Builders of small presses and clamping fixtures need a pressure and speed control unit for their valve stacks. It must limit pressure in the pump line P and in work line B. On an electrical signal it must also bleed pump oil to tank, so that the cylinder gets a second, slower speed. Fitters set it with ordinary spanners. No setting screw may come out under pressure. Spilling lasts seconds at a time.

The unit sits on the end station of a subplate with stations 50 mm apart, so only one broad side is free for the customer's switching valve. The firm sells and repairs the valves as its own spares, so each must come out whole.

The maker is a hydraulics firm with lathes, machining centres, deep-hole drilling, grinding, honing and test benches. Its suppliers cover castings, forgings, heat treatment, plating, springs, mouldings, sheet work and standard parts.

| Need | Target or limit |
|---|---|
| Volume | 500 a year |
| Stack faces | ISO 4401-03 on both; P, T, A, B straight through; M5 studs |
| Switching valve | ISO 4401-03; opens its B to its T; 40 mm under its M5 screw heads |
| Pressure | 315 bar in every line, including a blocked return |
| Pump flow | 40 L/min |
| Pressure limits, P and B | each adjustable from 80 bar or lower to at least 250 bar; line never above 315 bar at full flow |
| Slower speed | up to 12 L/min bled at 100 bar, set over at least four turns |
| Refill | with the bleed on, tank oil refills an empty P line at under 3 bar |
| Thickness in the stack | 90 mm |
| Across the station, without switching valve and screws | 50 mm |
| Length over setting screws | 300 mm |
| Mass, without switching valve | 5 kg |
| Oil | mineral, 10 to 70 °C, ISO 4406 18/16/13 |
| Works cost | €450 |

The designer's answer:

**What the stack asks**

Three cases size the product:

- 40 L/min spilled through one pressure limiter. The path must add little to the setting, because the line may not pass 315 bar.
- 315 bar in the return as well, so every seal and cap must hold it.
- 12 L/min bled at up to 315 bar. That makes 31.5 MPa × 0.0002 m³/s = 6.3 kW of heat, bearable only in short spells.

**One block, with valves at its ends**

| Choice | Taken | Rejected, and why |
|---|---|---|
| Build | one drilled block | three separate 40 mm plates: 120 mm against 90 mm allowed |
| Valve places | the two ends | broad sides: one faces the next station, the other carries the switching valve |
| Block material | ductile iron | aluminium, usually rated to 210 bar; steel, slower to drill and dearer |
| Pressure limiter | pilot operated | direct: a 6 mm seat at 300 bar needs 28.3 mm² × 30 MPa = 850 N of spring |
| Bleed | needle | fixed orifice: cannot be set |

The block is 160.3 × 79.4 × 44.5 mm. The standard bolt holes fix the height. Their centres span 32.5 mm and they are 5.5 mm wide, which leaves 3.25 mm of iron outside them.

Two relief cartridges go in the right end in size 08 cavities. The needle goes in the left end in a size 10 cavity, under the pad for the switching valve. Pad port B then drops straight into the needle's side chamber.

**Getting 40 L/min to tank through drilled holes**

P and B each reach their relief by a straight 6 mm drilling. The P feed is slanted 19° and the B feed 5°. Both start inside the cavity mouths, so neither needs a plug. A slanted 6 mm header joins the two side chambers, and a 5.5 mm return runs on to T.

The return alone would carry 40 L/min at 667,000 mm³/s ÷ 23.8 mm² = 28 m/s. A 4 mm way beside it raises the area to 36 mm² and brings the mean to 18 m/s. B has a parallel way too. These extra ways take seven of the twelve expander plugs.

The rule is 3 mm of iron between separate passages. Round a 7.5 mm port at 315 bar that gives a hoop stress of about 60 MPa.

**A small spring that governs a large flow**

A 9 mm piston closes an 8.6 mm seat. Oil passes a screen and a 0.8 mm orifice to the back of the piston and holds it shut. When a 4 mm ball lifts from a 2.3 mm seat, the pressure behind the piston drops and the piston opens by up to 1.8 mm.

The pilot spring has 30 N/mm. At the inner stop it gives 113 N:

- 113 N ÷ 4.15 mm² = 27.2 MPa under the ball.
- The piston's area ratio, 63.3 ÷ 58.1, and its own spring raise this to 300 bar at the inlet.

At the outer stop, 23 N gives about 63 bar. One turn is worth about 80 bar. A shim chosen on test with 40 L/min flowing puts the inner stop at 300 bar in the line.

**Screws that cannot leave**

All three setting screws are M18 × 1 and share one kind of lock nut and one size of dowel. The 3 mm dowel lies beside a waist in the screw and stops its wider collar. Its hole runs right through, so a punch frees the screw when the seal needs changing.

The price of the waist is a 1.55 mm wall in the relief adjuster. With a blocked return it sees 104 MPa hoop and 93 MPa axial compression, about 175 MPa combined.

**Metering without jamming the tip**

The needle's tip has two tapers in a 2.3 mm orifice: from 2.2 to 1.7 mm for the first four turns, then to 1 mm for the fifth. Over five turns it opens the ring from 0.35 to 3.4 mm². Fully open, that passes about 18 L/min at a 100 bar drop (flow coefficient 0.6). After four turns the ring is 1.9 mm² and passes 18 × 1.9 ÷ 3.4 = 10 L/min, so 12 L/min comes after about 4.2 turns. A single taper from 2.2 to 1 mm would reach it after 2.5. The rest of the opening is there for lower pump pressures.

Shutting is left to a 118° cone behind the tip, so the tip is never wedged in the orifice. For refilling, a spring-loaded ring covers four 2 mm holes and opens at 2.5 N ÷ 12.6 mm² = 2 bar.

**Materials and processes at 500 a year**

This is too few for patterns or dies, so everything except the springs and the bought parts is cut from bar.

| Piece | Material | Process | What it asks of the shape |
|---|---|---|---|
| Block | ductile iron | milled, gun drilled, cavities reamed and tapped, valve faces ground | straight holes, a plug at each blind entry |
| Relief bodies | 42CrMo4 | turned, flats milled, blackened | pin hole made before boring |
| Needle body | 42CrMo4 | turned from hexagon bar, seats nitrided, blackened | pin hole made before boring |
| Sleeves, pistons, pilot seats, ball guides, check ring | 16MnCr5 | turned, case-hardened, ground | plain round lands |
| Adjusters | 42CrMo4, bought at 30 HRC | turned, hexagon milled, blackened | no later heat treatment |
| Needle | 42CrMo4 | turned, tip and cone induction-hardened and ground | hard end away from the thread |
| Lock nuts | 11SMnPb30 | turned from hexagon bar, zinc plated | flats as bought |
| Cover plate | 11SMnPb30 | sawn from flat bar, drilled, O-ring recesses milled, zinc plated | 40 mm thickness as bought |
| Springs | spring steel | coiled | closed ends |

Bought parts are the plugs, balls, dowels, shims, screens, washer, circlip, seals and M5 × 50 pad screws. The screws reach 10 mm into the block under a 40 mm valve. The O-rings are NBR, which suits mineral oil at 70 °C. Those in grooves have PTFE backup rings against 315 bar.

**Order of assembly**

1. Deburr, flush and dry the block, then set the plugs.
2. Press the screen into the piston. Load piston, spring and pilot seat into the sleeve, and screw the sleeve into the relief body with thread locker.
3. From the other end load ball, guide, pilot spring, shim and adjuster. Press in the dowel and add the nut.
4. Build the needle cartridge: check ring, spring, washer, circlip, needle, dowel, nut.
5. Screw the cartridges in and torque them. Fit the face O-rings and put a valve on the pad. Test at 40 L/min; where a shim must change, take the pressure off, punch out the dowel and press it in again afterwards. Set and lock, then lay two O-rings in the cover plate's recesses and bolt it in the valve's place with the pad screws.

**Check against the brief**

| Target | Verdict |
|---|---|
| Stack faces, switching valve | met; the pad has only ports B and T |
| 315 bar in every line | to be proof tested |
| 80 to 250 bar range | 63 to 300 bar by calculation with the 0.5 mm shim; one chosen at full flow lowers both ends by 10 bar and the valve's own rise. To be tested on each valve |
| Line under 315 bar at 40 L/min | to be tested; the drillings are estimated to add 10 bar, so a shim chosen without flow would give 310 bar before the valve's own rise. That leaves too little: the shim is therefore chosen with 40 L/min flowing, so that the inner stop gives 300 bar in the line and 15 bar is left for return pressure and cold oil. Still to be tested: whether that is enough at 10 °C, and whether the 0.5 mm shim, worth 40 bar, can be thinned far enough |
| 12 L/min bled at 100 bar | to be tested; fully open, the needle alone takes 100 × (12 ÷ 18)² = 44 bar at 12 L/min, which leaves 56 bar for the drillings and the switching valve |
| Four turns | met by calculation, to be tested: four turns give 10 L/min at 100 bar, and 12 L/min comes after about 4.2; shut to fully open takes five. This holds up to a flow coefficient of 0.7, which is to be confirmed on the bench; if it is higher, the needle's tip must be made thicker than 1.7 mm where its two tapers meet |
| Screws captive, valves come out whole | captive: a dowel stops each screw with about 8 mm of thread engaged, but the dowel's shear when a spanner drives the screw against it is still to be worked out before release. Whole: met, each cartridge unscrews in one piece |
| Ordinary spanners | met: 10 mm for the screws, 24 mm for the lock nuts |
| Refill under 3 bar | to be tested; the ring lifts at 2 bar |
| Thickness 90 mm | met, 79.4 mm |
| Across 50 mm | met, 44.7 mm with a corner of the needle body's hexagon at its lowest |
| Length 300 mm | met, 267 mm with all screws fully out |
| Mass 5 kg | met, 4.3 kg; 4.9 kg with the cover plate on |
| Oil | met by the choice of seals: throttling from 315 bar warms the oil by about 19 °C, so 70 °C becomes 89 °C, and NBR usually bears 100 °C; the screen guards the orifice |
| €450 | not shown; iron bar, shared screw parts and standard cavities serve it, but machine hours and suppliers' prices must be added up before release |

Trade-offs I accept, except the first, which stays open:

- Return pressure acts behind the pilot ball and raises the setting bar for bar. With the inner stop at 300 bar, more than 15 bar of it takes the line past 315 bar. The buyer must be asked for the highest return pressure at full flow, and the shim chosen for a lower stop if need be.
- The bled flow, and so the slow speed, changes with load.
- One small plug ends 0.7 mm from the front cavity's thread. Both sides carry tank oil.
- A relief body has only 6.4 mm of full thread in the iron. With a blocked return, 10.5 kN on about 176 mm² gives 60 MPa in shear.
- The refill ring works only with the bleed switched on, and earns its place least.
- The pad must carry its valve or a cover before the line is pressurised, or oil escapes from it. Each unit therefore leaves the works with a 40 mm steel cover plate and two O-rings on the pad, held down by the pad screws. The plate measures 50 × 42 mm and weighs 0.6 kg. It comes off for the valve, so the width across the station is given without it.

The model below shows the 0.5 mm shim with which each relief valve starts its test. I am holding back its release until the dowels' shear and the works cost have been worked out and a test at 40 L/min, with oil at 10 °C, shows that the line stays under 315 bar.

design.py (build123d, millimetres) builds the pieces and their assembly, and ends with product, the parts list, where each made piece names the folder of its shop programs. Its other words: bodies: what moves as one, the first standing still; joins: how the copies of a body hold; joints: a tree, each at 0 in the pose drawn; flexible: thin and springy; stops: copies that meet at the end of a range; springs: their two ends; order: each copy with the way it comes from, and how far; show: about six seconds of the product at work; part_of: the larger machine; yearly: how many are made in a year; spec: the ratings, loads, sizes and flows of such a product. Part 1 of 2:

FILE: design.py
"""Size 03 sandwich manifold: P and B relief valves, and a P bleed-off needle switched from a top pad."""
import math
from build123d import *

# Turned sections are lists of (diameter, z). On a cartridge z = 0 is the block's face and +z points outward.

# Block
LENGTH, WIDTH, HEIGHT, EDGE_BREAK = 160.3, 79.4, 44.5, 0.3
NG6_BOLTS = [(0, 0), (40.5, -0.75), (40.5, 31.75), (0, 31)]  # ISO 4401-03, from bolt F1
NG6_PORTS = {"P": (21.5, 25.9), "A": (12.7, 15.5), "B": (30.2, 15.5), "T": (21.5, 5.1)}
NG6_MID_X, NG6_MID_Y = NG6_PORTS["P"][0], NG6_PORTS["A"][1]
PORT_D, BOLT_D = {"P": 7.5, "A": 6.3, "B": 6.3, "T": 6.3}, 5.5
RECESS_D, RECESS_DEPTH = 12.7, 1.4  # O-ring recesses of the rear ISO 4401-03 face
PAD_X, PAD_PORT_D = 49.2, {"B": 3, "T": 6}  # before pressure is put on, the pad takes its cover plate or a size 03 valve that opens B to T
SCREW_D, SCREW_PITCH, SCREW_LENGTH, SCREW_STAND = 5, 0.8, 50, 40
PAD_CORE_D, PAD_TAP_DEPTH, PAD_DRILL_DEPTH = 4.2, 16, 19
COVER_SIZE, COVER_X = (50, 42, SCREW_STAND), PAD_X - NG6_BOLTS[1][0] / 2  # closes the pad until the valve takes its place
STACK_BOLTS = [(LENGTH / 2 - NG6_MID_X + u, HEIGHT / 2 + NG6_MID_Y - v) for u, v in NG6_BOLTS]
STACK_PORTS = {n: (LENGTH / 2 - NG6_MID_X + u, HEIGHT / 2 + NG6_MID_Y - v) for n, (u, v) in NG6_PORTS.items()}
PAD_BOLTS = [(PAD_X - u, WIDTH / 2 - NG6_MID_Y + v) for u, v in NG6_BOLTS]
PAD_PORTS = {n: (PAD_X - u, WIDTH / 2 - NG6_MID_Y + v) for n, (u, v) in NG6_PORTS.items() if n in PAD_PORT_D}

# Cartridge axes and drillings: P feeds the front relief and B the rear one, both spilling to T; the needle meters P to pad port B
UPPER_Z, LOWER_Z = 30.5, 16
P_RELIEF_Y, B_RELIEF_Y, NEEDLE_Y, B_LINK_Y = 14.5, 57.1, WIDTH / 2, 69.3
P_CROSS_X, B_CROSS_X, DRAIN_X = 104.2, 130.3, 144.5
# A relief's main way is a straight feed, the header and the return, slanted to keep 3 mm from ports and bolts; the small
# drillings lie in parallel with it. The block adds 10 bar to the setting at the rated 40 L/min, and 24 bar at 60
MAIN_D, RETURN_D, CROSS_D, GALLERY_D = 6, 5.5, 5, 4
P_FEED_ANGLE, P_FEED_DROP, B_FEED_ANGLE, RETURN_ANGLE = 19, 3.8, -5, -8.5  # both feeds are drilled within their cavities' mouths
HEADER_ANGLE = math.atan2(UPPER_Z - LOWER_Z, B_RELIEF_Y - P_RELIEF_Y)  # through both side chambers
RETURN_Y, T_GALLERY_Y, PAD_GALLERY_Y = 36.4, 47.5, 66
BLEED_D, P_GALLERY_Z, PAD_GALLERY_Z = 3.5, 14.3, 30.2  # to and from the 2.3 needle, 3 mm from port A and the left bolts
OVERRUN = 3.5  # at a corner the first drilling runs so far past the second's axis
PLUG_D, PLUG_LENGTH, PLUG_SINK = {BLEED_D: 4, GALLERY_D: 4, CROSS_D: 6, RETURN_D: 6, MAIN_D: 6}, {4: 4, 6: 6.5}, 0.3
FRONT, REAR, LEFT, RIGHT, TOP, BOTTOM = (0, -1, 0), (0, 1, 0), (-1, 0, 0), (1, 0, 0), (0, 0, 1), (0, 0, -1)
PAD_T_X, PAD_T_Y = PAD_PORTS["T"]
(PORT_P_X, PORT_P_Z), (PORT_B_X, PORT_B_Z), (PORT_T_X, PORT_T_Z) = (STACK_PORTS[name] for name in "PBT")


def slant(x, y, z, angle, d):
    """A drilling from the right end to x, y, z, which rises toward its entry by the angle."""
    run, a = LENGTH - x, math.radians(angle)
    return (LENGTH, y, z + run * math.tan(a)), (math.cos(a), 0, math.sin(a)), d, run / math.cos(a)


PLUGGED = {  # entry, way out, diameter, depth
    "P cross": ((P_CROSS_X, 0, P_GALLERY_Z), FRONT, CROSS_D, NEEDLE_Y + OVERRUN),
    "B tapping": ((PORT_B_X, B_LINK_Y, HEIGHT), TOP, CROSS_D, HEIGHT - PORT_B_Z),
    "B link": ((LENGTH, B_LINK_Y, UPPER_Z), RIGHT, GALLERY_D, LENGTH - PORT_B_X),
    "B drop": ((B_CROSS_X, B_LINK_Y, HEIGHT), TOP, CROSS_D, HEIGHT - LOWER_Z + OVERRUN),
    "B cross": ((B_CROSS_X, 0, LOWER_Z), FRONT, CROSS_D, B_LINK_Y),
    "T header": ((DRAIN_X, WIDTH, UPPER_Z - (WIDTH - P_RELIEF_Y) * math.tan(HEADER_ANGLE)), (0, math.cos(HEADER_ANGLE), -math.sin(HEADER_ANGLE)),
                 MAIN_D, (WIDTH - P_RELIEF_Y) / math.cos(HEADER_ANGLE)),
    "T return": slant(PORT_T_X, RETURN_Y, PORT_T_Z, RETURN_ANGLE, RETURN_D),
    "drain drop": ((DRAIN_X, B_RELIEF_Y, HEIGHT), TOP, GALLERY_D, HEIGHT - LOWER_Z),
    "drain cross": ((DRAIN_X, 0, UPPER_Z), FRONT, GALLERY_D, B_RELIEF_Y + OVERRUN),
    "T gallery": ((LENGTH, T_GALLERY_Y, UPPER_Z), RIGHT, GALLERY_D, LENGTH - PORT_T_X + OVERRUN),
    "pad drain": ((PAD_T_X, WIDTH, PAD_GALLERY_Z), REAR, CROSS_D, WIDTH - PAD_T_Y),
    "pad gallery": ((0, PAD_GALLERY_Y, PAD_GALLERY_Z), LEFT, BLEED_D, PORT_T_X),
}
OPEN = {
    "P feed": slant(PORT_P_X - OVERRUN, P_RELIEF_Y, PORT_P_Z - P_FEED_DROP, P_FEED_ANGLE, MAIN_D),
    "B feed": slant(PORT_B_X, B_RELIEF_Y, PORT_B_Z, B_FEED_ANGLE, MAIN_D),
    "P gallery": ((0, NEEDLE_Y, P_GALLERY_Z), LEFT, BLEED_D, P_CROSS_X),
    "pad B": ((*PAD_PORTS["B"], HEIGHT), TOP, PAD_PORT_D["B"], HEIGHT - LOWER_Z),
    "pad T": ((*PAD_PORTS["T"], HEIGHT), TOP, PAD_PORT_D["T"], HEIGHT - PAD_GALLERY_Z + OVERRUN),
}


def plug_sink(way, d):
    """How far a plug lies under the face, along its drilling."""
    return PLUG_SINK + PLUG_D[d] / 2 * math.tan(math.acos(max(map(abs, way))))


# Two-way screw-in cavities, size 08 (3/4-16 UNF) and size 10 (7/8-14 UNF)
C8_THREAD, C8_PITCH, C8_CORE, C8_NOSE, C8_TAP_DEPTH, C8_SIDE_DEPTH, C8_DEPTH = 19.05, 1.588, 17.5, 12.7, 13.5, 19, 28
C10_THREAD, C10_PITCH, C10_CORE, C10_NOSE, C10_TAP_DEPTH, C10_SIDE_DEPTH, C10_DEPTH = 22.23, 1.814, 20.4, 15.87, 15.5, 22, 33
C8_MOUTH, C10_MOUTH, MOUTH_ANGLE = 20.6, 24, 15
LEAD_ANGLE, LEAD_DEPTH, SUMP_DEPTH = 30, 2, 4


def taper(length, angle):
    """Change of diameter along a cone."""
    return 2 * length * math.tan(math.radians(angle))


def cavity(mouth, thread, core, nose, tap_depth, side_depth, depth):
    return [(nose, -depth - SUMP_DEPTH), (nose, -side_depth - LEAD_DEPTH), (nose + taper(LEAD_DEPTH, LEAD_ANGLE), -side_depth),
            (core, -side_depth), (core, -tap_depth), (thread, -tap_depth), (thread, (thread - mouth) / taper(1, MOUTH_ANGLE)), (mouth, 0)]


CAVITY_8 = cavity(C8_MOUTH, C8_THREAD, C8_CORE, C8_NOSE, C8_TAP_DEPTH, C8_SIDE_DEPTH, C8_DEPTH)
CAVITY_10 = cavity(C10_MOUTH, C10_THREAD, C10_CORE, C10_NOSE, C10_TAP_DEPTH, C10_SIDE_DEPTH, C10_DEPTH)

# Seals: AS568 O-rings of 90 Shore A and 1.78 cord; each in a groove has a backup ring on the low side
CORD, GLAND_DEPTH, GLAND_WIDTH, BACKUP_WIDTH, PLAY, END_CHAMFER = 1.78, 1.4, 2.4, 1.2, 0.08, 0.3
SCARF_ANGLE, SCARF_GAP = 45, 0.2
RING_010, RING_012, RING_014 = 6.07, 9.25, 12.42
RING_908, RING_910 = (16.36, 2.21), (19.18, 2.46)  # under the cartridges' shoulders


def gland(bore, z):
    """An O-ring groove from z upward, in a land that fits the bore."""
    land, root, width = bore - PLAY, bore - 2 * GLAND_DEPTH, GLAND_WIDTH + BACKUP_WIDTH
    return [(land, z), (root, z), (root, z + width), (land, z + width)]


def spigot_end(bore, z):
    """The chamfered lower end of a land that fits the bore."""
    return [(bore - PLAY - 2 * END_CHAMFER, z), (bore - PLAY, z + END_CHAMFER)]


def thread(d, pitch, z0, z1):
    """An outside thread, chamfered to its root at both ends."""
    c = round(0.6 * pitch, 1)
    return [(d - 2 * c, z0), (d, z0 + c), (d, z1 - c), (d - 2 * c, z1)]


# Adjusting screws: M18 x 1 with a lock nut and a hexagon for the spanner
ADJUST_D, FINE_PITCH, DRIVE_AF, DRIVE_BLANK, DRIVE_LENGTH = 18, 1, 10, 12, 6
ADJUST_CORE = ADJUST_D - FINE_PITCH
NUT_AF, NUT_HEIGHT = 24, 5

# A hardened dowel (ISO 8734) beside a screw's waist keeps it captive; its hole runs through, so that a punch frees the screw for new seals
PIN_D, PIN_LENGTH, PIN_LEAD, PIN_HOLE_D, PIN_OFFSET, WAIST_D = 3, 16, 0.5, 2.98, 7.4, 11.6
PIN_SPOT_D, PIN_SPOT_Z = 4, 8.5  # along the pin, from its middle
BODY_PIN_ANGLE, HEX_PIN_ANGLE = 180, 90


def drive_end(z):
    return [(DRIVE_BLANK, z), (DRIVE_BLANK, z + DRIVE_LENGTH - 0.7), (DRIVE_AF - 0.4, z + DRIVE_LENGTH)]


NUT_OUT = [(NUT_AF - 0.5, 0), (NUT_AF + 4, 1.3), (NUT_AF + 4, NUT_HEIGHT - 1.3), (NUT_AF - 0.5, NUT_HEIGHT)]
NUT_IN = [(ADJUST_D, 0), (ADJUST_D, NUT_HEIGHT)]

# Relief body, with spanner flats and a weep hole behind the adjuster's seal
BODY_D, BODY_TOP, NECK_D, NECK_TOP, CONE_TOP = 25, 33, 22.5, 6, 9.5
FLATS_AF, FLATS_LENGTH, WEEP_D, WEEP_Z = 22, 11.5, 2, 30.8
STUD_END, STUD_NECK_D, STUD_NECK = -11, 16.4, -2.6
SLEEVE_THREAD, SLEEVE_TAP_END, SHOULDER_Z, THROAT_D = 14, -3.5, 5, 8.5
SPRING_BORE, SPRING_BORE_Z, BODY_TAP_END = 16, 7.5, 20
ADJUST_TRAVEL, ADJUSTER_HEAD = 3, 7
SLEEVE_CORE, BODY_PIN_Z = SLEEVE_THREAD - FINE_PITCH, SPRING_BORE_Z + ADJUSTER_HEAD + ADJUST_TRAVEL + PIN_D / 2
BODY_OUT = [*thread(C8_THREAD, C8_PITCH, STUD_END, STUD_NECK), (STUD_NECK_D, STUD_NECK), (STUD_NECK_D, 0), (NECK_D, 0),
            (NECK_D, NECK_TOP), (BODY_D, CONE_TOP), (BODY_D, BODY_TOP - 0.8), (BODY_D - 1.6, BODY_TOP)]
BODY_IN = [(SLEEVE_THREAD, STUD_END), (SLEEVE_THREAD, SLEEVE_TAP_END), (SLEEVE_CORE, SLEEVE_TAP_END), (SLEEVE_CORE, SHOULDER_Z),
           (THROAT_D, SHOULDER_Z), (THROAT_D, SPRING_BORE_Z), (SPRING_BORE, SPRING_BORE_Z), (SPRING_BORE, BODY_PIN_Z - PIN_D / 2 - 1),
           (ADJUST_CORE, BODY_PIN_Z - PIN_D / 2), (ADJUST_CORE, BODY_TAP_END), (ADJUST_D, BODY_TAP_END), (ADJUST_D, BODY_TOP)]

# Relief sleeve: inlet at the nose, outlets at the side, pilot oil drains along two flats. A ground register centres it in the body;
# it is tightened to 10 Nm by the hexagon socket in its inlet, with thread locker
SLEEVE_D, SLEEVE_TOP, SLEEVE_GLAND_Z, SLEEVE_LAND_Z, SLEEVE_THREAD_Z, DRAIN_AF = 11.8, 2, -26.4, -21, (-11.5, -5), 12
REGISTER_D, REGISTER_Z, INLET_AF = SLEEVE_CORE - 0.02, -2, 6
INLET_D, MAIN_SEAT_D, MAIN_SEAT_Z, ANNULUS_D, ANNULUS_TOP, SPOOL_BORE = 6.2, 8.6, -20, 9.6, -16, 9
OUTLET_D, OUTLET_Z, OUTLETS = 3.5, -18, 4
SLEEVE_OUT = [*spigot_end(C8_NOSE, -C8_DEPTH), *gland(C8_NOSE, SLEEVE_GLAND_Z), (C8_NOSE - PLAY, SLEEVE_LAND_Z),
              (SLEEVE_D, SLEEVE_LAND_Z + 0.5), (SLEEVE_D, SLEEVE_THREAD_Z[0]), *thread(SLEEVE_THREAD, FINE_PITCH, *SLEEVE_THREAD_Z),
              (SLEEVE_D, SLEEVE_THREAD_Z[1]), (SLEEVE_D, REGISTER_Z), (REGISTER_D, REGISTER_Z),
              (REGISTER_D, SLEEVE_TOP - END_CHAMFER), (REGISTER_D - 2 * END_CHAMFER, SLEEVE_TOP)]
SLEEVE_IN = [(INLET_D, -C8_DEPTH), (INLET_D, MAIN_SEAT_Z - 2), (MAIN_SEAT_D, MAIN_SEAT_Z - 1), (MAIN_SEAT_D, MAIN_SEAT_Z),
             (ANNULUS_D, MAIN_SEAT_Z), (ANNULUS_D, ANNULUS_TOP), (SPOOL_BORE, ANNULUS_TOP), (SPOOL_BORE, SLEEVE_TOP - 1),
             (SPOOL_BORE + 0.9, SLEEVE_TOP)]

# Main piston: a 45 degree nose, a screened feed orifice, and balancing grooves in a land that is guided over one diameter
PISTON_D, PISTON_NOSE_D, PISTON_LENGTH, POCKET_D, PISTON_FLOOR, ORIFICE_D = 8.98, 8, 13.5, 6.5, 3, 0.8
BALANCE_D, BALANCE_WIDTH, BALANCE_ZS = 8.4, 0.6, (6.5, 8.7, 10.9)
SCREEN_D, SCREEN_LENGTH, SCREEN_WALL, SCREEN_HOLE, SCREEN_PITCH = 4, 2, 0.3, 0.7, 1.1
PISTON_Z = MAIN_SEAT_Z - (MAIN_SEAT_D - PISTON_NOSE_D) / 2
BALANCE = [p for z in BALANCE_ZS for p in ((PISTON_D, z), (BALANCE_D, z), (BALANCE_D, z + BALANCE_WIDTH), (PISTON_D, z + BALANCE_WIDTH))]
PISTON_OUT = [(PISTON_NOSE_D, 0), (PISTON_D, (PISTON_D - PISTON_NOSE_D) / 2), *BALANCE, (PISTON_D, PISTON_LENGTH - 0.2), (PISTON_D - 0.4, PISTON_LENGTH)]
PISTON_IN = [(SCREEN_D, 0), (SCREEN_D, SCREEN_LENGTH), (ORIFICE_D, SCREEN_LENGTH), (ORIFICE_D, PISTON_FLOOR),
             (POCKET_D, PISTON_FLOOR), (POCKET_D, PISTON_LENGTH)]

# Pilot seat, clamped between sleeve and body, with a damping orifice and a tube that guides the ball's guide
SEAT_HEAD_D, SEAT_HEAD, SEAT_SPIGOT, SEAT_GLAND_Z, SEAT_TUBE_D, SEAT_TOP = 12, SHOULDER_Z - SLEEVE_TOP, 7, -6, 8, 8.5
PILOT_D, PILOT_EDGE, DAMPING_D, DAMPING_TOP, WELL_D, VENT_D, VENT_Z = 2.3, -0.5, 1.2, -5, 5.5, 1.5, 1.5
SEAT_OUT = [*spigot_end(SPOOL_BORE, -SEAT_SPIGOT), *gland(SPOOL_BORE, SEAT_GLAND_Z), (SPOOL_BORE - PLAY, 0), (SEAT_HEAD_D, 0),
            (SEAT_HEAD_D, SEAT_HEAD), (SEAT_TUBE_D, SEAT_HEAD), (SEAT_TUBE_D, SEAT_TOP - END_CHAMFER), (SEAT_TUBE_D - 2 * END_CHAMFER, SEAT_TOP)]
SEAT_IN = [(DAMPING_D, -SEAT_SPIGOT), (DAMPING_D, DAMPING_TOP), (PILOT_D, DAMPING_TOP), (PILOT_D, PILOT_EDGE),
           (WELL_D, PILOT_EDGE), (WELL_D, SEAT_TOP)]
PISTON_STROKE = SLEEVE_TOP - SEAT_SPIGOT - PISTON_Z - PISTON_LENGTH

# Pilot ball and its guide: the shank runs 6 mm deep in the seat's tube, and its two flats vent the spring chamber
BALL_D, PILOT_LIFT, SOCKET_DEPTH, SOCKET_ANGLE = 4, 0.5, 1.1, 59
GUIDE_D, GUIDE_AF, GUIDE_FLANGE_D, GUIDE_FLANGE, GUIDE_STEM_D, GUIDE_LENGTH = 5.42, 4.8, 8, (6.8, 8.4), 4.8, 12
BALL_Z = SLEEVE_TOP + PILOT_EDGE + math.sqrt(BALL_D**2 - PILOT_D**2) / 2
GUIDE_Z = BALL_Z + BALL_D / 2 / math.sin(math.radians(SOCKET_ANGLE)) - SOCKET_DEPTH
GUIDE_OUT = [(GUIDE_D - 0.4, 0), (GUIDE_D, 0.2), (GUIDE_D, GUIDE_FLANGE[0]), (GUIDE_FLANGE_D, GUIDE_FLANGE[0]), (GUIDE_FLANGE_D, GUIDE_FLANGE[1]),
             (GUIDE_STEM_D, GUIDE_FLANGE[1]), (GUIDE_STEM_D, GUIDE_LENGTH - 0.5), (GUIDE_STEM_D - 1, GUIDE_LENGTH)]
GUIDE_IN = [(taper(SOCKET_DEPTH, SOCKET_ANGLE), 0), (0, SOCKET_DEPTH), (0, GUIDE_LENGTH)]

# Relief adjuster, set at the middle of its travel to 180 bar; the rim that meets the pin is relieved from the seal's bore
ADJUSTER_THREAD_Z = (14, 37)
ADJUSTER_GLAND_Z, RIM_D, ADJUSTER_POCKET = 1.2, 15.6, 21
SHIM_BORE, SHIM_D, SHIM_T = 4, 8, 0.5  # DIN 988; its thickness is chosen on test, so that the inner stop gives 300 bar in the line at 40 L/min
ADJUSTER_Z = SPRING_BORE_Z + ADJUST_TRAVEL / 2
SHIM_Z = ADJUSTER_Z + ADJUSTER_POCKET - SHIM_T
ADJUSTER_OUT = [*spigot_end(SPRING_BORE, 0), *gland(SPRING_BORE, ADJUSTER_GLAND_Z), (SPRING_BORE - PLAY, ADJUSTER_HEAD - 1),
                (RIM_D, ADJUSTER_HEAD), (WAIST_D, ADJUSTER_HEAD), (WAIST_D, ADJUSTER_THREAD_Z[0]),
                *thread(ADJUST_D, FINE_PITCH, *ADJUSTER_THREAD_Z), *drive_end(ADJUSTER_THREAD_Z[1])]
ADJUSTER_IN = [(THROAT_D, 0), (THROAT_D, ADJUSTER_POCKET), (0, ADJUSTER_POCKET), (0, ADJUSTER_OUT[-1][1])]

# Needle: five turns from shut to open, set two turns open. The slim tip meters without touching; behind it a blunt cone
# shuts on a hardened seat, which is the only inward stop and bears a spanner's 12 Nm at under 1000 MPa
NEEDLE_THREAD_Z = (39, 65)
NEEDLE_SEAT_D, SEAT_MOUTH_D, SHUT_ANGLE, NEEDLE_SEAT_Z, NEEDLE_TRAVEL, NEEDLE_OPEN = 2.3, 3.5, 59, -17.5, 5, 2
TIP_D, TIP_ROOT_D, TIP_LENGTH, STEM_D, NEEDLE_GLAND_Z = 1, 2.2, 4.8, SPOOL_BORE - PLAY, 13
KNEE_D, KNEE_Z = 1.7, 0.8  # a fine taper for four turns and a steep one for the fifth, so that 12 L/min at 100 bar takes over four
COLLAR_D, COLLAR_Z = 16.6, (26.5, 29.5)  # the outward stop
NEEDLE_SHUT_Z = NEEDLE_SEAT_Z - (SEAT_MOUTH_D - TIP_ROOT_D) / taper(1, SHUT_ANGLE) - TIP_LENGTH
NEEDLE_Z = NEEDLE_SHUT_Z + NEEDLE_OPEN
NEEDLE_OUT = [(TIP_D, 0), (KNEE_D, KNEE_Z), (TIP_ROOT_D, TIP_LENGTH), (STEM_D, TIP_LENGTH + (STEM_D - TIP_ROOT_D) / taper(1, SHUT_ANGLE)), *gland(SPOOL_BORE, NEEDLE_GLAND_Z),
              (STEM_D, COLLAR_Z[0]), (COLLAR_D, COLLAR_Z[0]), (COLLAR_D, COLLAR_Z[1]), (WAIST_D, COLLAR_Z[1]),
              (WAIST_D, NEEDLE_THREAD_Z[0]), *thread(ADJUST_D, FINE_PITCH, *NEEDLE_THREAD_Z), *drive_end(NEEDLE_THREAD_Z[1])]

# Needle body
HEX_AF, HEX_TOP = 28, 30
HEX_STUD_END, HEX_NECK_D, HEX_NECK, CAGE_D, HEX_GLAND_Z, HEX_LAND_Z = -13, 19.2, -3, 15, -28.6, -23
CHECK_BORE, CHECK_SEAT_Z, CLIP_Z, STEM_BORE_TOP, HEX_TAP_END = 10, -20, -32, 2, 14.5
SIDE_D, SIDE_Z, BYPASS_D, BYPASS_R, BYPASSES = 3.5, -15.3, 2, 3.3, 4
BYPASS_PLACES = PolarLocations(BYPASS_R, BYPASSES, 45).locations
CLIP_GROOVE, CLIP_SLOT, CLIP_T, CLIP_LUG, CLIP_B, CLIP_HOLE, CLIP_GAP = 10.4, 1.1, 1, 3.2, 1.4, 1.2, 2.9  # DIN 472 10 x 1
HEX_PIN_Z = NEEDLE_SHUT_Z + COLLAR_Z[1] + NEEDLE_TRAVEL + PIN_D / 2
HEX_OUT = [*spigot_end(C10_NOSE, -C10_DEPTH), *gland(C10_NOSE, HEX_GLAND_Z), (C10_NOSE - PLAY, HEX_LAND_Z),
           (CAGE_D, HEX_LAND_Z + 0.5), (CAGE_D, HEX_STUD_END), *thread(C10_THREAD, C10_PITCH, HEX_STUD_END, HEX_NECK), (HEX_NECK_D, HEX_NECK),
           (HEX_NECK_D, 0), (HEX_AF - 0.5, 0), (HEX_AF + 4.5, 1.5), (HEX_AF + 4.5, HEX_TOP - 2.5), (NUT_AF - 0.5, HEX_TOP)]
HEX_IN = [(CHECK_BORE, -C10_DEPTH), (CHECK_BORE, CLIP_Z), (CLIP_GROOVE, CLIP_Z), (CLIP_GROOVE, CLIP_Z + CLIP_SLOT), (CHECK_BORE, CLIP_Z + CLIP_SLOT),
          (CHECK_BORE, CHECK_SEAT_Z), (NEEDLE_SEAT_D, CHECK_SEAT_Z), (NEEDLE_SEAT_D, NEEDLE_SEAT_Z - (SEAT_MOUTH_D - NEEDLE_SEAT_D) / taper(1, SHUT_ANGLE)),
          (SEAT_MOUTH_D, NEEDLE_SEAT_Z), (SPOOL_BORE, NEEDLE_SEAT_Z), (SPOOL_BORE, STEM_BORE_TOP - 1.5), (SPOOL_BORE + 1.2, STEM_BORE_TOP),
          (ADJUST_CORE, STEM_BORE_TOP), (ADJUST_CORE, HEX_TAP_END), (ADJUST_D, HEX_TAP_END), (ADJUST_D, HEX_TOP)]

# Reverse check: a ring that covers the bypass holes; its stem keeps the spring within the washer's rim
CHECK_D, CHECK_FLANGE, CHECK_STEM_D, CHECK_HOLE, CHECK_STROKE = 9.9, 4, 6, 3.5, 1
WASHER_BORE, WASHER_D, WASHER_T = 4.3, 9, 0.8
WASHER_TOP = CLIP_Z + CLIP_T + WASHER_T
CHECK_LENGTH = CHECK_SEAT_Z - WASHER_TOP - CHECK_STROKE
CHECK_OUT = [(CHECK_STEM_D - 0.6, -CHECK_LENGTH), (CHECK_STEM_D, 0.3 - CHECK_LENGTH), (CHECK_STEM_D, -CHECK_FLANGE),
             (CHECK_D, -CHECK_FLANGE), (CHECK_D, -0.2), (CHECK_D - 0.4, 0)]
CHECK_IN = [(CHECK_HOLE, -CHECK_LENGTH), (CHECK_HOLE, 0)]

MAIN_SPRING_Z, PILOT_SPRING_Z = PISTON_Z + PISTON_FLOOR, GUIDE_Z + GUIDE_FLANGE[1]
MAIN_SPRING = dict(wire=0.7, outer=6, active_coils=6, free_length=17, fitted_length=SLEEVE_TOP - SEAT_SPIGOT - MAIN_SPRING_Z)
PILOT_SPRING = dict(wire=1.5, outer=8, active_coils=6.25, free_length=19, fitted_length=SHIM_Z - PILOT_SPRING_Z)
CHECK_SPRING = dict(wire=0.6, outer=7.5, active_coils=4, free_length=8.7, fitted_length=CHECK_SEAT_Z - CHECK_FLANGE - WASHER_TOP)

# Where the cartridges sit, and how far each is turned about its axis
RELIEF_AXES = [(P_RELIEF_Y, UPPER_Z), (B_RELIEF_Y, LOWER_Z)]
RELIEF_TURNS, NEEDLE_TURN, NUT_TURNS = (120, 195), -70, (-18, 12, 8)
RELIEFS = [Pos(LENGTH, y, z) * Rot(0, 90, 0) * Rot(0, 0, turn) for (y, z), turn in zip(RELIEF_AXES, RELIEF_TURNS)]
NEEDLE = Pos(0, NEEDLE_Y, LOWER_Z) * Rot(0, -90, 0) * Rot(0, 0, NEEDLE_TURN)
UP, DOWN = (Align.CENTER, Align.CENTER, Align.MIN), (Align.CENTER, Align.CENTER, Align.MAX)


def section(outside, inside=None):
    """The half section of a turned piece, to revolve about z."""
    inside = inside or [(0, outside[0][1]), (0, outside[-1][1])]
    with BuildSketch(Plane.XZ) as sketch:
        Polygon(*[(d / 2, z) for d, z in outside + inside[::-1]], align=None)
    return sketch.sketch


def hexagon_scrap(af, z):
    """What is cut away round a hexagon, from z upward."""
    with BuildSketch(Plane.XY.offset(z)) as sketch:
        Circle(af)
        RegularPolygon(af / 2, 6, major_radius=False, mode=Mode.SUBTRACT)
    return sketch.sketch


def radial(radius, z, angle=0):
    """A place on a round piece, facing outward."""
    return Rot(0, 0, angle) * Pos(radius, 0, z) * Rot(0, 90, 0)


def pin_place(z, angle):
    """The middle of a stop pin, facing the side that it is pressed in from."""
    return radial(0, z, angle) * Pos(Y=PIN_OFFSET)


def make_block():
    with BuildPart() as block:
        Box(LENGTH, WIDTH, HEIGHT, align=Align.MIN)
        chamfer(block.edges(), EDGE_BREAK)
        for name, (x, z) in STACK_PORTS.items():
            with Locations(Plane((x, WIDTH, z), z_dir=REAR)):
                CounterBoreHole(PORT_D[name] / 2, RECESS_D / 2, RECESS_DEPTH)
        with Locations(*[Plane((x, 0, z), z_dir=FRONT) for x, z in STACK_BOLTS]):
            Hole(BOLT_D / 2)
        with Locations(*[(x, y, HEIGHT) for x, y in PAD_BOLTS]):
            CounterBoreHole(PAD_CORE_D / 2, SCREW_D / 2, PAD_TAP_DEPTH, PAD_DRILL_DEPTH)
        for entry, way, d, depth in [*PLUGGED.values(), *OPEN.values()]:
            with Locations(Plane(entry, z_dir=way).offset(-depth)):
                Cylinder(d / 2, depth + d, align=UP, mode=Mode.SUBTRACT)
        for entry, way, d, depth in PLUGGED.values():
            with Locations(Plane(entry, z_dir=way).offset(-plug_sink(way, d) - PLUG_LENGTH[PLUG_D[d]])):
                Cylinder(PLUG_D[d] / 2, depth, align=UP, mode=Mode.SUBTRACT)
        for place, steps in (RELIEFS[0], CAVITY_8), (RELIEFS[1], CAVITY_8), (NEEDLE, CAVITY_10):
            revolve(place * section(steps), Axis.Z.located(place), mode=Mode.SUBTRACT)
    return block.part


def make_cover_plate():
    with BuildPart() as plate:
        with Locations((COVER_X, WIDTH / 2)):
            Box(*COVER_SIZE, align=UP)
        chamfer(plate.edges(), EDGE_BREAK)
        with Locations(*[(x, y, SCREW_STAND) for x, y in PAD_BOLTS]):
            Hole(BOLT_D / 2)
        with Locations(*[(x, y, 0) for x, y in PAD_PORTS.values()]):
            Cylinder(RECESS_D / 2, RECESS_DEPTH, align=UP, mode=Mode.SUBTRACT)
    return plate.part


def make_relief_body():
    with BuildPart() as body:
        revolve(section(BODY_OUT, BODY_IN))
        with Locations(*[radial(FLATS_AF / 2, BODY_TOP, angle) for angle in (0, 180)]):
            Box(2 * FLATS_LENGTH, BODY_D, BODY_D, align=UP, mode=Mode.SUBTRACT)
        with Locations(radial(0, WEEP_Z, 90)):
            Cylinder(WEEP_D / 2, BODY_D, align=UP, mode=Mode.SUBTRACT)
        with Locations(pin_place(BODY_PIN_Z, BODY_PIN_ANGLE) * Pos(Z=PIN_SPOT_Z)):
            CounterBoreHole(PIN_HOLE_D / 2, PIN_SPOT_D / 2, 0)
    return body.part


def make_relief_sleeve():
    with BuildPart() as sleeve:
        revolve(section(SLEEVE_OUT, SLEEVE_IN))
        with Locations(*[radial(DRAIN_AF / 2, SLEEVE_TOP, angle) for angle in (0, 180)]):
            Box(2 * (SLEEVE_TOP - SLEEVE_THREAD_Z[0]), SLEEVE_THREAD, SLEEVE_THREAD, align=UP, mode=Mode.SUBTRACT)
        with BuildSketch(Plane.XY.offset(-C8_DEPTH)):
            RegularPolygon(INLET_AF / 2, 6, major_radius=False)
        extrude(amount=C8_DEPTH + MAIN_SEAT_Z, mode=Mode.SUBTRACT)
        with Locations(*[radial(0, OUTLET_Z, k * 360 / OUTLETS) for k in range(OUTLETS)]):
            Cylinder(OUTLET_D / 2, SLEEVE_D, align=UP, mode=Mode.SUBTRACT)
    return sleeve.part


def make_main_piston():
    with BuildPart() as piston:
        revolve(section(PISTON_OUT, PISTON_IN))
    return piston.part


def make_pilot_seat():
    with BuildPart() as seat:
        revolve(section(SEAT_OUT, SEAT_IN))
        with Locations(radial(0, VENT_Z)):
            Hole(VENT_D / 2)
    return seat.part


def make_ball_guide():
    with BuildPart() as guide:
        revolve(section(GUIDE_OUT, GUIDE_IN))
        with Locations(*[radial(GUIDE_AF / 2, 0, angle) for angle in (0, 180)]):
            Box(2 * GUIDE_FLANGE[0], GUIDE_D, GUIDE_D, align=UP, mode=Mode.SUBTRACT)
    return guide.part


def make_adjuster():
    with BuildPart() as adjuster:
        revolve(section(ADJUSTER_OUT, ADJUSTER_IN))
        extrude(hexagon_scrap(DRIVE_AF, ADJUSTER_THREAD_Z[1]), DRIVE_LENGTH, mode=Mode.SUBTRACT)
    return adjuster.part


def make_lock_nut():
    with BuildPart() as nut:
        revolve(section(NUT_OUT, NUT_IN))
        extrude(hexagon_scrap(NUT_AF, 0), NUT_HEIGHT, mode=Mode.SUBTRACT)
    return nut.part


def make_needle_body():
    with BuildPart() as body:
        revolve(section(HEX_OUT, HEX_IN))
        extrude(hexagon_scrap(HEX_AF, 0), HEX_TOP, mode=Mode.SUBTRACT)
        with Locations(radial(0, SIDE_Z), radial(0, SIDE_Z, 90)):
            Hole(SIDE_D / 2)
        with Locations((0, 0, CHECK_SEAT_Z)), Locations(*BYPASS_PLACES):
            Cylinder(BYPASS_D / 2, NEEDLE_SEAT_Z - CHECK_SEAT_Z, align=UP, mode=Mode.SUBTRACT)
        with Locations(pin_place(HEX_PIN_Z, HEX_PIN_ANGLE) * Pos(Z=PIN_SPOT_Z)):
            CounterBoreHole(PIN_HOLE_D / 2, PIN_SPOT_D / 2, 0)
    return body.part


def make_needle():
    with BuildPart() as needle:
        revolve(section(NEEDLE_OUT))
        extrude(hexagon_scrap(DRIVE_AF, NEEDLE_THREAD_Z[1]), DRIVE_LENGTH, mode=Mode.SUBTRACT)
    return needle.part


def make_check_ring():
    with BuildPart() as check:
        revolve(section(CHECK_OUT, CHECK_IN))
    return check.part


def tube(outer, bore, length):
    with BuildPart() as part:
        Cylinder(outer / 2, length, align=UP)
        Hole(bore / 2)
    return part.part


def coil(spring):
    return tube(spring["outer"], spring["outer"] - 2 * spring["wire"], spring["fitted_length"])


def make_main_spring():
    return coil(MAIN_SPRING)


def make_pilot_spring():
    return coil(PILOT_SPRING)


def make_check_spring():
    return coil(CHECK_SPRING)


def make_o_ring(bore, cord=CORD):
    with BuildPart() as ring:
        Torus((bore + cord) / 2, cord / 2)  # at its free size
    return ring.part


def make_backup_ring(bore):
    with BuildPart() as ring:
        add(tube(bore, bore - 2 * GLAND_DEPTH, BACKUP_WIDTH))
        with Locations(Pos(bore / 2, 0, BACKUP_WIDTH / 2) * Rot(SCARF_ANGLE, 0, 0)):
            Box(bore, SCARF_GAP, bore, mode=Mode.SUBTRACT)
    return ring.part


def make_washer():
    return tube(WASHER_D, WASHER_BORE, WASHER_T)


def make_shim():
    return tube(SHIM_D, SHIM_BORE + 0.06, SHIM_T)  # the hole runs a little over its nominal size


def make_screen():
    with BuildPart() as screen:
        Cylinder(SCREEN_D / 2, SCREEN_LENGTH, align=UP)
        offset(amount=-SCREEN_WALL, openings=screen.faces().sort_by(Axis.Z)[-1])
        with Locations((0, 0), *PolarLocations(SCREEN_PITCH, 6)):
            Hole(SCREEN_HOLE / 2)
    return screen.part


def make_pilot_ball():
    with BuildPart() as ball:
        Sphere(BALL_D / 2)
    return ball.part


def make_stop_pin():
    with BuildPart() as pin:
        with Locations((0, 0, PIN_LEAD)):
            Cylinder(PIN_D / 2, PIN_LENGTH - PIN_LEAD, align=UP)
        fillet(pin.edges().sort_by(Axis.Z)[-1], 0.08 * PIN_D)  # the end that is struck
        Cone((PIN_D - taper(PIN_LEAD, 15)) / 2, PIN_D / 2, PIN_LEAD, align=UP)  # the lead
    return pin.part


def make_plug(d):
    """An expander plug as set: a sleeve round the stub of its mandrel."""
    with BuildPart() as plug:
        Cylinder(d / 2, PLUG_LENGTH[d], align=DOWN)
        Hole(d / 3, d / 4)
        with Locations((0, 0, -d / 10)):
            Cylinder(d / 5, d / 4, align=DOWN)
    return plug.part


def make_pad_screw():
    head_d, key, socket = 8.5, 4, 2.75  # ISO 4762 M5
    with BuildPart() as screw:
        Cylinder(head_d / 2, SCREW_D, align=UP)
        Cylinder(SCREW_D / 2, SCREW_LENGTH, align=DOWN)
        ends = screw.edges().filter_by(GeomType.CIRCLE).sort_by(Axis.Z)
        chamfer([ends[0], ends[-1]], 0.5)
        with BuildSketch(Plane.XY.offset(SCREW_D)):
            RegularPolygon(key / 2, 6, major_radius=False)
        extrude(amount=-socket, mode=Mode.SUBTRACT)
    return screw.part


def make_circlip():
    outer = CLIP_GROOVE / 2
    reach, across = outer - CLIP_LUG + CLIP_HOLE, CLIP_GAP / 2 + CLIP_HOLE
    turn = math.asin(across / reach)
    with BuildPart() as ring:
        with BuildSketch() as flat:
            Circle(outer + CLIP_B)
            with Locations((0, -0.2 * CLIP_B)):
                Circle(outer - 0.8 * CLIP_B, mode=Mode.SUBTRACT)  # the ring thins towards its lugs
            with Locations(Rot(0, 0, math.degrees(turn)) * Pos(-CLIP_GAP / 4, -outer)):
                Rectangle(2 * CLIP_HOLE + CLIP_GAP / 2, 2 * CLIP_LUG)
            mirror(about=Plane.YZ)
            Circle(outer, mode=Mode.INTERSECT)
            Rectangle(CLIP_GAP, 2 * outer, align=(Align.CENTER, Align.MAX), mode=Mode.SUBTRACT)
            fillet(flat.vertices(), 0.2 * CLIP_B)
            with Locations(*[(side * across, -reach * math.cos(turn)) for side in (-1, 1)]):
                Circle(CLIP_HOLE / 2, mode=Mode.SUBTRACT)
        extrude(amount=CLIP_T)
    return ring.part


def in_reliefs(piece, z=0):
    return [place * Pos(Z=z) * piece for place in RELIEFS]


def in_needle(piece, z=0):
    return NEEDLE * Pos(Z=z) * piece


def plugged(size):
    return [(entry, way, d) for entry, way, d, _ in PLUGGED.values() if PLUG_D[d] == size]


def plugs(size):
    plug = make_plug(size)
    return [Plane(entry, z_dir=way).offset(-plug_sink(way, d)).location * plug for entry, way, d in plugged(size)]

if __name__ == "__main__":
    screw, nut, pin = make_pad_screw(), make_lock_nut(), make_stop_pin()
    ring_010, ring_012, ring_014 = make_o_ring(RING_010), make_o_ring(RING_012), make_o_ring(RING_014)
    backup_010 = make_backup_ring(SPOOL_BORE)
    assembly = Compound(children=[
        Pos() * make_block(),  # Block-1
        *plugs(4),  # Small plug
        *plugs(6),  # Large plug
        *[Pos(x, y, HEIGHT + SCREW_STAND) * screw for x, y in PAD_BOLTS],  # Pad screw
        Pos(Z=HEIGHT) * make_cover_plate(),  # Cover plate-1
        *[Pos(x, y, HEIGHT + RECESS_DEPTH / 2) * ring_012 for x, y in PAD_PORTS.values()],  # Cover O-ring
        *[Pos(x, WIDTH - RECESS_DEPTH + CORD / 2, z) * Rot(90, 0, 0) * ring_012 for x, z in STACK_PORTS.values()],  # Face O-ring
        *in_reliefs(make_relief_body()),  # Relief body
        *in_reliefs(make_o_ring(*RING_908), -RING_908[1] / 2),  # Relief body O-ring
        *in_reliefs(make_relief_sleeve()),  # Relief sleeve
        *in_reliefs(ring_012, SLEEVE_GLAND_Z + GLAND_WIDTH / 2),  # Sleeve O-ring
        *in_reliefs(make_backup_ring(C8_NOSE), SLEEVE_GLAND_Z + GLAND_WIDTH),  # Sleeve backup ring
        *in_reliefs(make_main_piston(), PISTON_Z),  # Main piston
        *in_reliefs(make_screen(), PISTON_Z),  # Screen
        *in_reliefs(make_main_spring(), MAIN_SPRING_Z),  # Main spring
        *in_reliefs(make_pilot_seat(), SLEEVE_TOP),  # Pilot seat
        *in_reliefs(ring_010, SLEEVE_TOP + SEAT_GLAND_Z + GLAND_WIDTH / 2),  # Seat O-ring
        *in_reliefs(backup_010, SLEEVE_TOP + SEAT_GLAND_Z + GLAND_WIDTH),  # Seat backup ring
        *in_reliefs(make_pilot_ball(), BALL_Z),  # Pilot ball
        *in_reliefs(make_ball_guide(), GUIDE_Z),  # Ball guide
        *in_reliefs(make_pilot_spring(), PILOT_SPRING_Z),  # Pilot spring
        *in_reliefs(make_shim(), SHIM_Z),  # Shim
        *in_reliefs(make_adjuster(), ADJUSTER_Z),  # Adjuster
        *in_reliefs(ring_014, ADJUSTER_Z + ADJUSTER_GLAND_Z + GLAND_WIDTH / 2),  # Adjuster O-ring
        *in_reliefs(make_backup_ring(SPRING_BORE), ADJUSTER_Z + ADJUSTER_GLAND_Z + GLAND_WIDTH),  # Adjuster backup ring
        *in_reliefs(pin_place(BODY_PIN_Z, BODY_PIN_ANGLE) * Pos(Z=-PIN_LENGTH / 2) * pin),  # Stop pin
        *[place * Pos(Z=BODY_TOP) * Rot(Z=turn) * nut for place, turn in zip(RELIEFS, NUT_TURNS)],  # Lock nut
        in_needle(make_needle_body()),  # Needle body-1
        in_needle(make_o_ring(*RING_910), -RING_910[1] / 2),  # Needle body O-ring-1
        in_needle(ring_014, HEX_GLAND_Z + GLAND_WIDTH / 2),  # Nose O-ring-1
        in_needle(make_backup_ring(C10_NOSE), HEX_GLAND_Z + GLAND_WIDTH),  # Nose backup ring-1
        in_needle(make_needle(), NEEDLE_Z),  # Needle-1
        in_needle(ring_010, NEEDLE_Z + NEEDLE_GLAND_Z + GLAND_WIDTH / 2),  # Stem O-ring-1
        in_needle(backup_010, NEEDLE_Z + NEEDLE_GLAND_Z + GLAND_WIDTH),  # Stem backup ring-1
        in_needle(make_check_ring(), CHECK_SEAT_Z),  # Check ring-1
        in_needle(make_check_spring(), WASHER_TOP),  # Check spring-1
        in_needle(make_washer(), WASHER_TOP - WASHER_T),  # Washer-1
        in_needle(make_circlip(), CLIP_Z),  # Circlip-1
        in_needle(pin_place(HEX_PIN_Z, HEX_PIN_ANGLE) * Pos(Z=-PIN_LENGTH / 2) * pin),  # Stop pin-3
        in_needle(Rot(Z=NUT_TURNS[2]) * nut, HEX_TOP),  # Lock nut-3
    ])


def on_axis(place, z):
    return list((place * Pos(Z=z)).position)


def screwed(male, d, pitch, z0, z1, place=Pos()):
    return {"male": male, "d": d, "pitch": pitch, "from": on_axis(place, z0), "to": on_axis(place, z1)}


def made(folder, material, finish, *threads):
    return {"folder": folder, "material": material, "finish": finish, **({"threads": list(threads)} if threads else {})}


def o_ring(bore, cord=CORD):
    return {"bought": f"ORING {bore}x{cord}", "material": "rubber NBR"}


def backup_ring(dash):
    return {"bought": f"scarf-cut backup ring for AS568-{dash}", "material": "PTFE", "finish": "white plastic", "grams": 0.1, "flexible": True}


def put(copy, way=None, travel=None):
    return {"put": copy if isinstance(copy, list) else [copy], **({"from": way, "travel": travel} if way else {})}


def pin_way(place, angle):
    return list((place * radial(0, 0, angle)).z_axis.direction)


def relief_steps(n):
    return [
        {"group": f"adjuster {n}", "steps": [
            put(f"Adjuster-{n}"), put(f"Adjuster backup ring-{n}", LEFT, 8), put(f"Adjuster O-ring-{n}", LEFT, 6), put(f"Shim-{n}", LEFT, 24)]},
        {"group": f"piston {n}", "steps": [put(f"Main piston-{n}"), put(f"Screen-{n}", LEFT, 4)]},
        {"group": f"seat {n}", "steps": [put(f"Pilot seat-{n}"), put(f"Seat backup ring-{n}", LEFT, 8), put(f"Seat O-ring-{n}", LEFT, 6)]},
        {"group": f"main stage {n}", "steps": [
            put(f"Relief sleeve-{n}"), put(f"Sleeve backup ring-{n}", LEFT, 8), put(f"Sleeve O-ring-{n}", LEFT, 6),
            put(f"@piston {n}", RIGHT, 25), put(f"Main spring-{n}", RIGHT, 22), put(f"@seat {n}", RIGHT, 10)]},
        {"group": f"relief {n}", "steps": [
            put(f"Relief body-{n}"), put(f"Relief body O-ring-{n}", LEFT, 14), put(f"@main stage {n}", LEFT, 24), put(f"Pilot ball-{n}", RIGHT, 35),
            put(f"Ball guide-{n}", RIGHT, 32), put(f"Pilot spring-{n}", RIGHT, 24), put(f"@adjuster {n}", RIGHT, 27),
            put(f"Stop pin-{n}", pin_way(RELIEFS[n - 1], BODY_PIN_ANGLE), 22), put(f"Lock nut-{n}", RIGHT, 24)]},
        put(f"@relief {n}", RIGHT, 32)]


def moving(name, kind, place, z, on="block", **more):
    return {"name": name, "type": kind, "on": on, "moves": name, "at": on_axis(place, z), "axis": list(place.z_axis.direction), **more}


def relief_joints(n, place):
    return [
        moving(f"adjuster {n}", "screw", place, BODY_TOP, pitch=FINE_PITCH, range=[-ADJUST_TURN, ADJUST_TURN], after={f"nut {n}": NUT_BACK},
               holds_by=[f"Lock nut-{n}", f"Relief body-{n}"]),
        moving(f"nut {n}", "screw", place, BODY_TOP, f"adjuster {n}", pitch=FINE_PITCH, range=[0, NUT_OFF], comes_out=True),
        moving(f"piston {n}", "slide", place, PISTON_Z, range=[0, PISTON_STROKE], holds_by="load"),
        moving(f"pilot {n}", "slide", place, GUIDE_Z, range=[0, PILOT_LIFT], holds_by="load")]  # no stop: the oil ends its lift


def spring(copy, place, z, sizes, lower, upper):
    return {"copy": copy, "from": [lower, on_axis(place, z)], "to": [upper, on_axis(place, z + sizes["fitted_length"])]}


def port(name, y=2):
    return [STACK_PORTS[name][0], y, STACK_PORTS[name][1]]


NUT_BACK, NUT_OFF, NEEDLE_SHUT, NEEDLE_WIDE = 810, 15 * 360, -360 * NEEDLE_OPEN, 360 * (NEEDLE_TRAVEL - NEEDLE_OPEN)
NEEDLE_CLOSED, ADJUST_TURN = {"nut 3": NUT_BACK, "needle": NEEDLE_SHUT}, 360 * ADJUST_TRAVEL / 2 / FINE_PITCH
BAR, LITRES_A_MINUTE, OIL, BLACK = 315, 40, "mineral oil", "blackened steel"
IRON, ALLOY, CASE, FREE_CUTTING = "ductile iron", "alloy steel 42CrMo4", "case-hardening steel 16MnCr5", "free-cutting steel 11SMnPb30"
CARTRIDGES = list(enumerate(RELIEFS, 1))
PLUG_WAYS = {f"{name}-{n}": way for name, size in (("Small plug", 4), ("Large plug", 6)) for n, (_, way, _) in enumerate(plugged(size), 1)}

product = {
    "name": "Size 03 sandwich manifold with two relief cartridges and a needle cartridge",
    "yearly": 500,
    "part_of": "hydraulic valve stack",
    "pieces": {
        "Block": made("block", IRON, "bright steel, oiled",
                      *[screwed(False, C8_THREAD, C8_PITCH, 0, -C8_TAP_DEPTH, place) for place in RELIEFS],
                      screwed(False, C10_THREAD, C10_PITCH, 0, -C10_TAP_DEPTH, NEEDLE)),
        "Relief body": made("relief_body", ALLOY, BLACK, screwed(True, C8_THREAD, C8_PITCH, STUD_END, STUD_NECK),
                            screwed(False, SLEEVE_THREAD, FINE_PITCH, STUD_END, SLEEVE_TAP_END),
                            screwed(False, ADJUST_D, FINE_PITCH, BODY_TAP_END, BODY_TOP)),
        "Relief sleeve": made("relief_sleeve", CASE, "steel", screwed(True, SLEEVE_THREAD, FINE_PITCH, *SLEEVE_THREAD_Z)),
        "Main piston": made("main_piston", CASE, "steel"),
        "Pilot seat": made("pilot_seat", CASE, "steel"),
        "Ball guide": made("ball_guide", CASE, "steel"),
        "Adjuster": made("adjuster", ALLOY, BLACK, screwed(True, ADJUST_D, FINE_PITCH, *ADJUSTER_THREAD_Z)),
        "Lock nut": made("lock_nut", FREE_CUTTING, "zinc steel", screwed(False, ADJUST_D, FINE_PITCH, 0, NUT_HEIGHT)),
        "Needle body": made("needle_body", ALLOY, BLACK, screwed(True, C10_THREAD, C10_PITCH, HEX_STUD_END, HEX_NECK),
                            screwed(False, ADJUST_D, FINE_PITCH, HEX_TAP_END, HEX_TOP)),
        "Needle": made("needle", ALLOY, BLACK, screwed(True, ADJUST_D, FINE_PITCH, *NEEDLE_THREAD_Z)),
        "Check ring": made("check_ring", CASE, "steel"),
        "Cover plate": made("cover_plate", FREE_CUTTING, "zinc steel"),
        "Main spring": made("main_spring", "spring steel", "steel"),
        "Pilot spring": made("pilot_spring", "spring steel", "steel"),
        "Check spring": made("check_spring", "spring steel", "steel"),
        "Pad screw": {"bought": f"ISO4762 M{SCREW_D}x{SCREW_LENGTH}", "finish": BLACK},
        "Small plug": {"bought": "expander sealing plug 4 mm, 450 bar", "material": "steel", "finish": BLACK, "grams": 0.4},
        "Large plug": {"bought": "expander sealing plug 6 mm, 450 bar", "material": "steel", "finish": BLACK, "grams": 1.4},
        "Pilot ball": {"bought": f"BALL {BALL_D}"},
        "Stop pin": {"bought": f"hardened dowel pin {PIN_D} m6 x {PIN_LENGTH}, steel, ISO 8734", "material": "hardened steel, 60 HRC",
                     "finish": "ground steel", "grams": 0.89},
        "Screen": {"bought": f"press-in safety screen {SCREEN_D} x {SCREEN_LENGTH}, mesh 0.15", "material": "stainless steel 304", "finish": "steel", "grams": 0.07},
        "Shim": {"bought": f"shim ring {SHIM_BORE} x {SHIM_D} x {SHIM_T}, steel, DIN 988", "material": "steel", "finish": "steel", "grams": 0.15},
        "Washer": {"bought": "ISO7089 M4"},
        "Circlip": {"bought": "bore circlip DIN 472 10 x 1, groove 10.4 x 1.1", "material": "spring steel", "finish": BLACK, "grams": 0.277,
                    "flexible": True},
        "Face O-ring": o_ring(RING_012), "Cover O-ring": o_ring(RING_012), "Sleeve O-ring": o_ring(RING_012), "Seat O-ring": o_ring(RING_010), "Stem O-ring": o_ring(RING_010),
        "Adjuster O-ring": o_ring(RING_014), "Nose O-ring": o_ring(RING_014),
        "Relief body O-ring": o_ring(*RING_908), "Needle body O-ring": o_ring(*RING_910),
        "Sleeve backup ring": backup_ring("012"), "Seat backup ring": backup_ring("010"),
        "Stem backup ring": backup_ring("010"), "Nose backup ring": backup_ring("014"), "Adjuster backup ring": backup_ring("014"),
    },
    "bodies": {
        "block": ["Block-1"],
        **{f"adjuster {n}": [f"Adjuster-{n}", f"Adjuster O-ring-{n}", f"Adjuster backup ring-{n}", f"Shim-{n}"] for n in (1, 2)},
        **{f"piston {n}": [f"Main piston-{n}", f"Screen-{n}"] for n in (1, 2)},
        **{f"pilot {n}": [f"Ball guide-{n}", f"Pilot ball-{n}"] for n in (1, 2)},
        **{f"nut {n}": [f"Lock nut-{n}"] for n in (1, 2, 3)},
        "needle": ["Needle-1", "Stem O-ring-1", "Stem backup ring-1"],
        "check": ["Check ring-1"],
    },
    "joins": [
        *[[plug, "Block-1", "press"] for plug in PLUG_WAYS],  # they slide in and are expanded by their mandrels
        *[[f"Face O-ring-{n}", "Block-1", "press"] for n in range(1, 5)],  # they cling in their recesses until the stack clamps them
        *[[f"Cover O-ring-{n}", "Cover plate-1", "press"] for n in (1, 2)],  # likewise, until the pad screws clamp them
        *[[f"Stop pin-{n}", body, "press"] for n, body in enumerate(("Relief body-1", "Relief body-2", "Needle body-1"), 1)],
        *[[f"Screen-{n}", f"Main piston-{n}", "press"] for n in (1, 2)],
        *[[f"Relief sleeve-{n}", f"Relief body-{n}", "glue"] for n in (1, 2)],  # anaerobic thread locker, kept off the drain flats
    ],
    "joints": [
        *[joint for n, place in CARTRIDGES for joint in relief_joints(n, place)],
        moving("needle", "screw", NEEDLE, HEX_TOP, pitch=FINE_PITCH, range=[NEEDLE_SHUT, NEEDLE_WIDE], after={"nut 3": NUT_BACK},
               holds_by=["Lock nut-3", "Needle body-1"]),
        moving("nut 3", "screw", NEEDLE, HEX_TOP, "needle", pitch=FINE_PITCH, range=[0, NUT_OFF], comes_out=True),
        moving("check", "slide", NEEDLE, CHECK_SEAT_Z, range=[-CHECK_STROKE, 0], holds_by="load"),
    ],
    "stops": [
        *[{"joint": f"adjuster {n}", "at": way * ADJUST_TURN, "between": [f"Adjuster-{n}", stop]}
          for n in (1, 2) for way, stop in ((-1, f"Relief body-{n}"), (1, f"Stop pin-{n}"))],
        *[{"joint": f"piston {n}", "at": at, "between": [f"Main piston-{n}", f"{stop}-{n}"]}
          for n in (1, 2) for at, stop in ((0, "Relief sleeve"), (PISTON_STROKE, "Pilot seat"))],
        *[{"joint": f"pilot {n}", "at": 0, "between": [f"Pilot ball-{n}", f"Pilot seat-{n}"]} for n in (1, 2)],
        {"joint": "needle", "at": NEEDLE_SHUT, "between": ["Needle-1", "Needle body-1"]},
        {"joint": "needle", "at": NEEDLE_WIDE, "between": ["Needle-1", "Stop pin-3"]},
        {"joint": "check", "at": 0, "between": ["Check ring-1", "Needle body-1"]},
        {"joint": "check", "at": -CHECK_STROKE, "between": ["Check ring-1", "Washer-1"]},
    ],
    "springs": [
        *[spring(f"Main spring-{n}", place, MAIN_SPRING_Z, MAIN_SPRING, f"piston {n}", "block") for n, place in CARTRIDGES],
        *[spring(f"Pilot spring-{n}", place, PILOT_SPRING_Z, PILOT_SPRING, f"pilot {n}", f"adjuster {n}") for n, place in CARTRIDGES],
        spring("Check spring-1", NEEDLE, WASHER_TOP, CHECK_SPRING, "block", "check"),
    ],
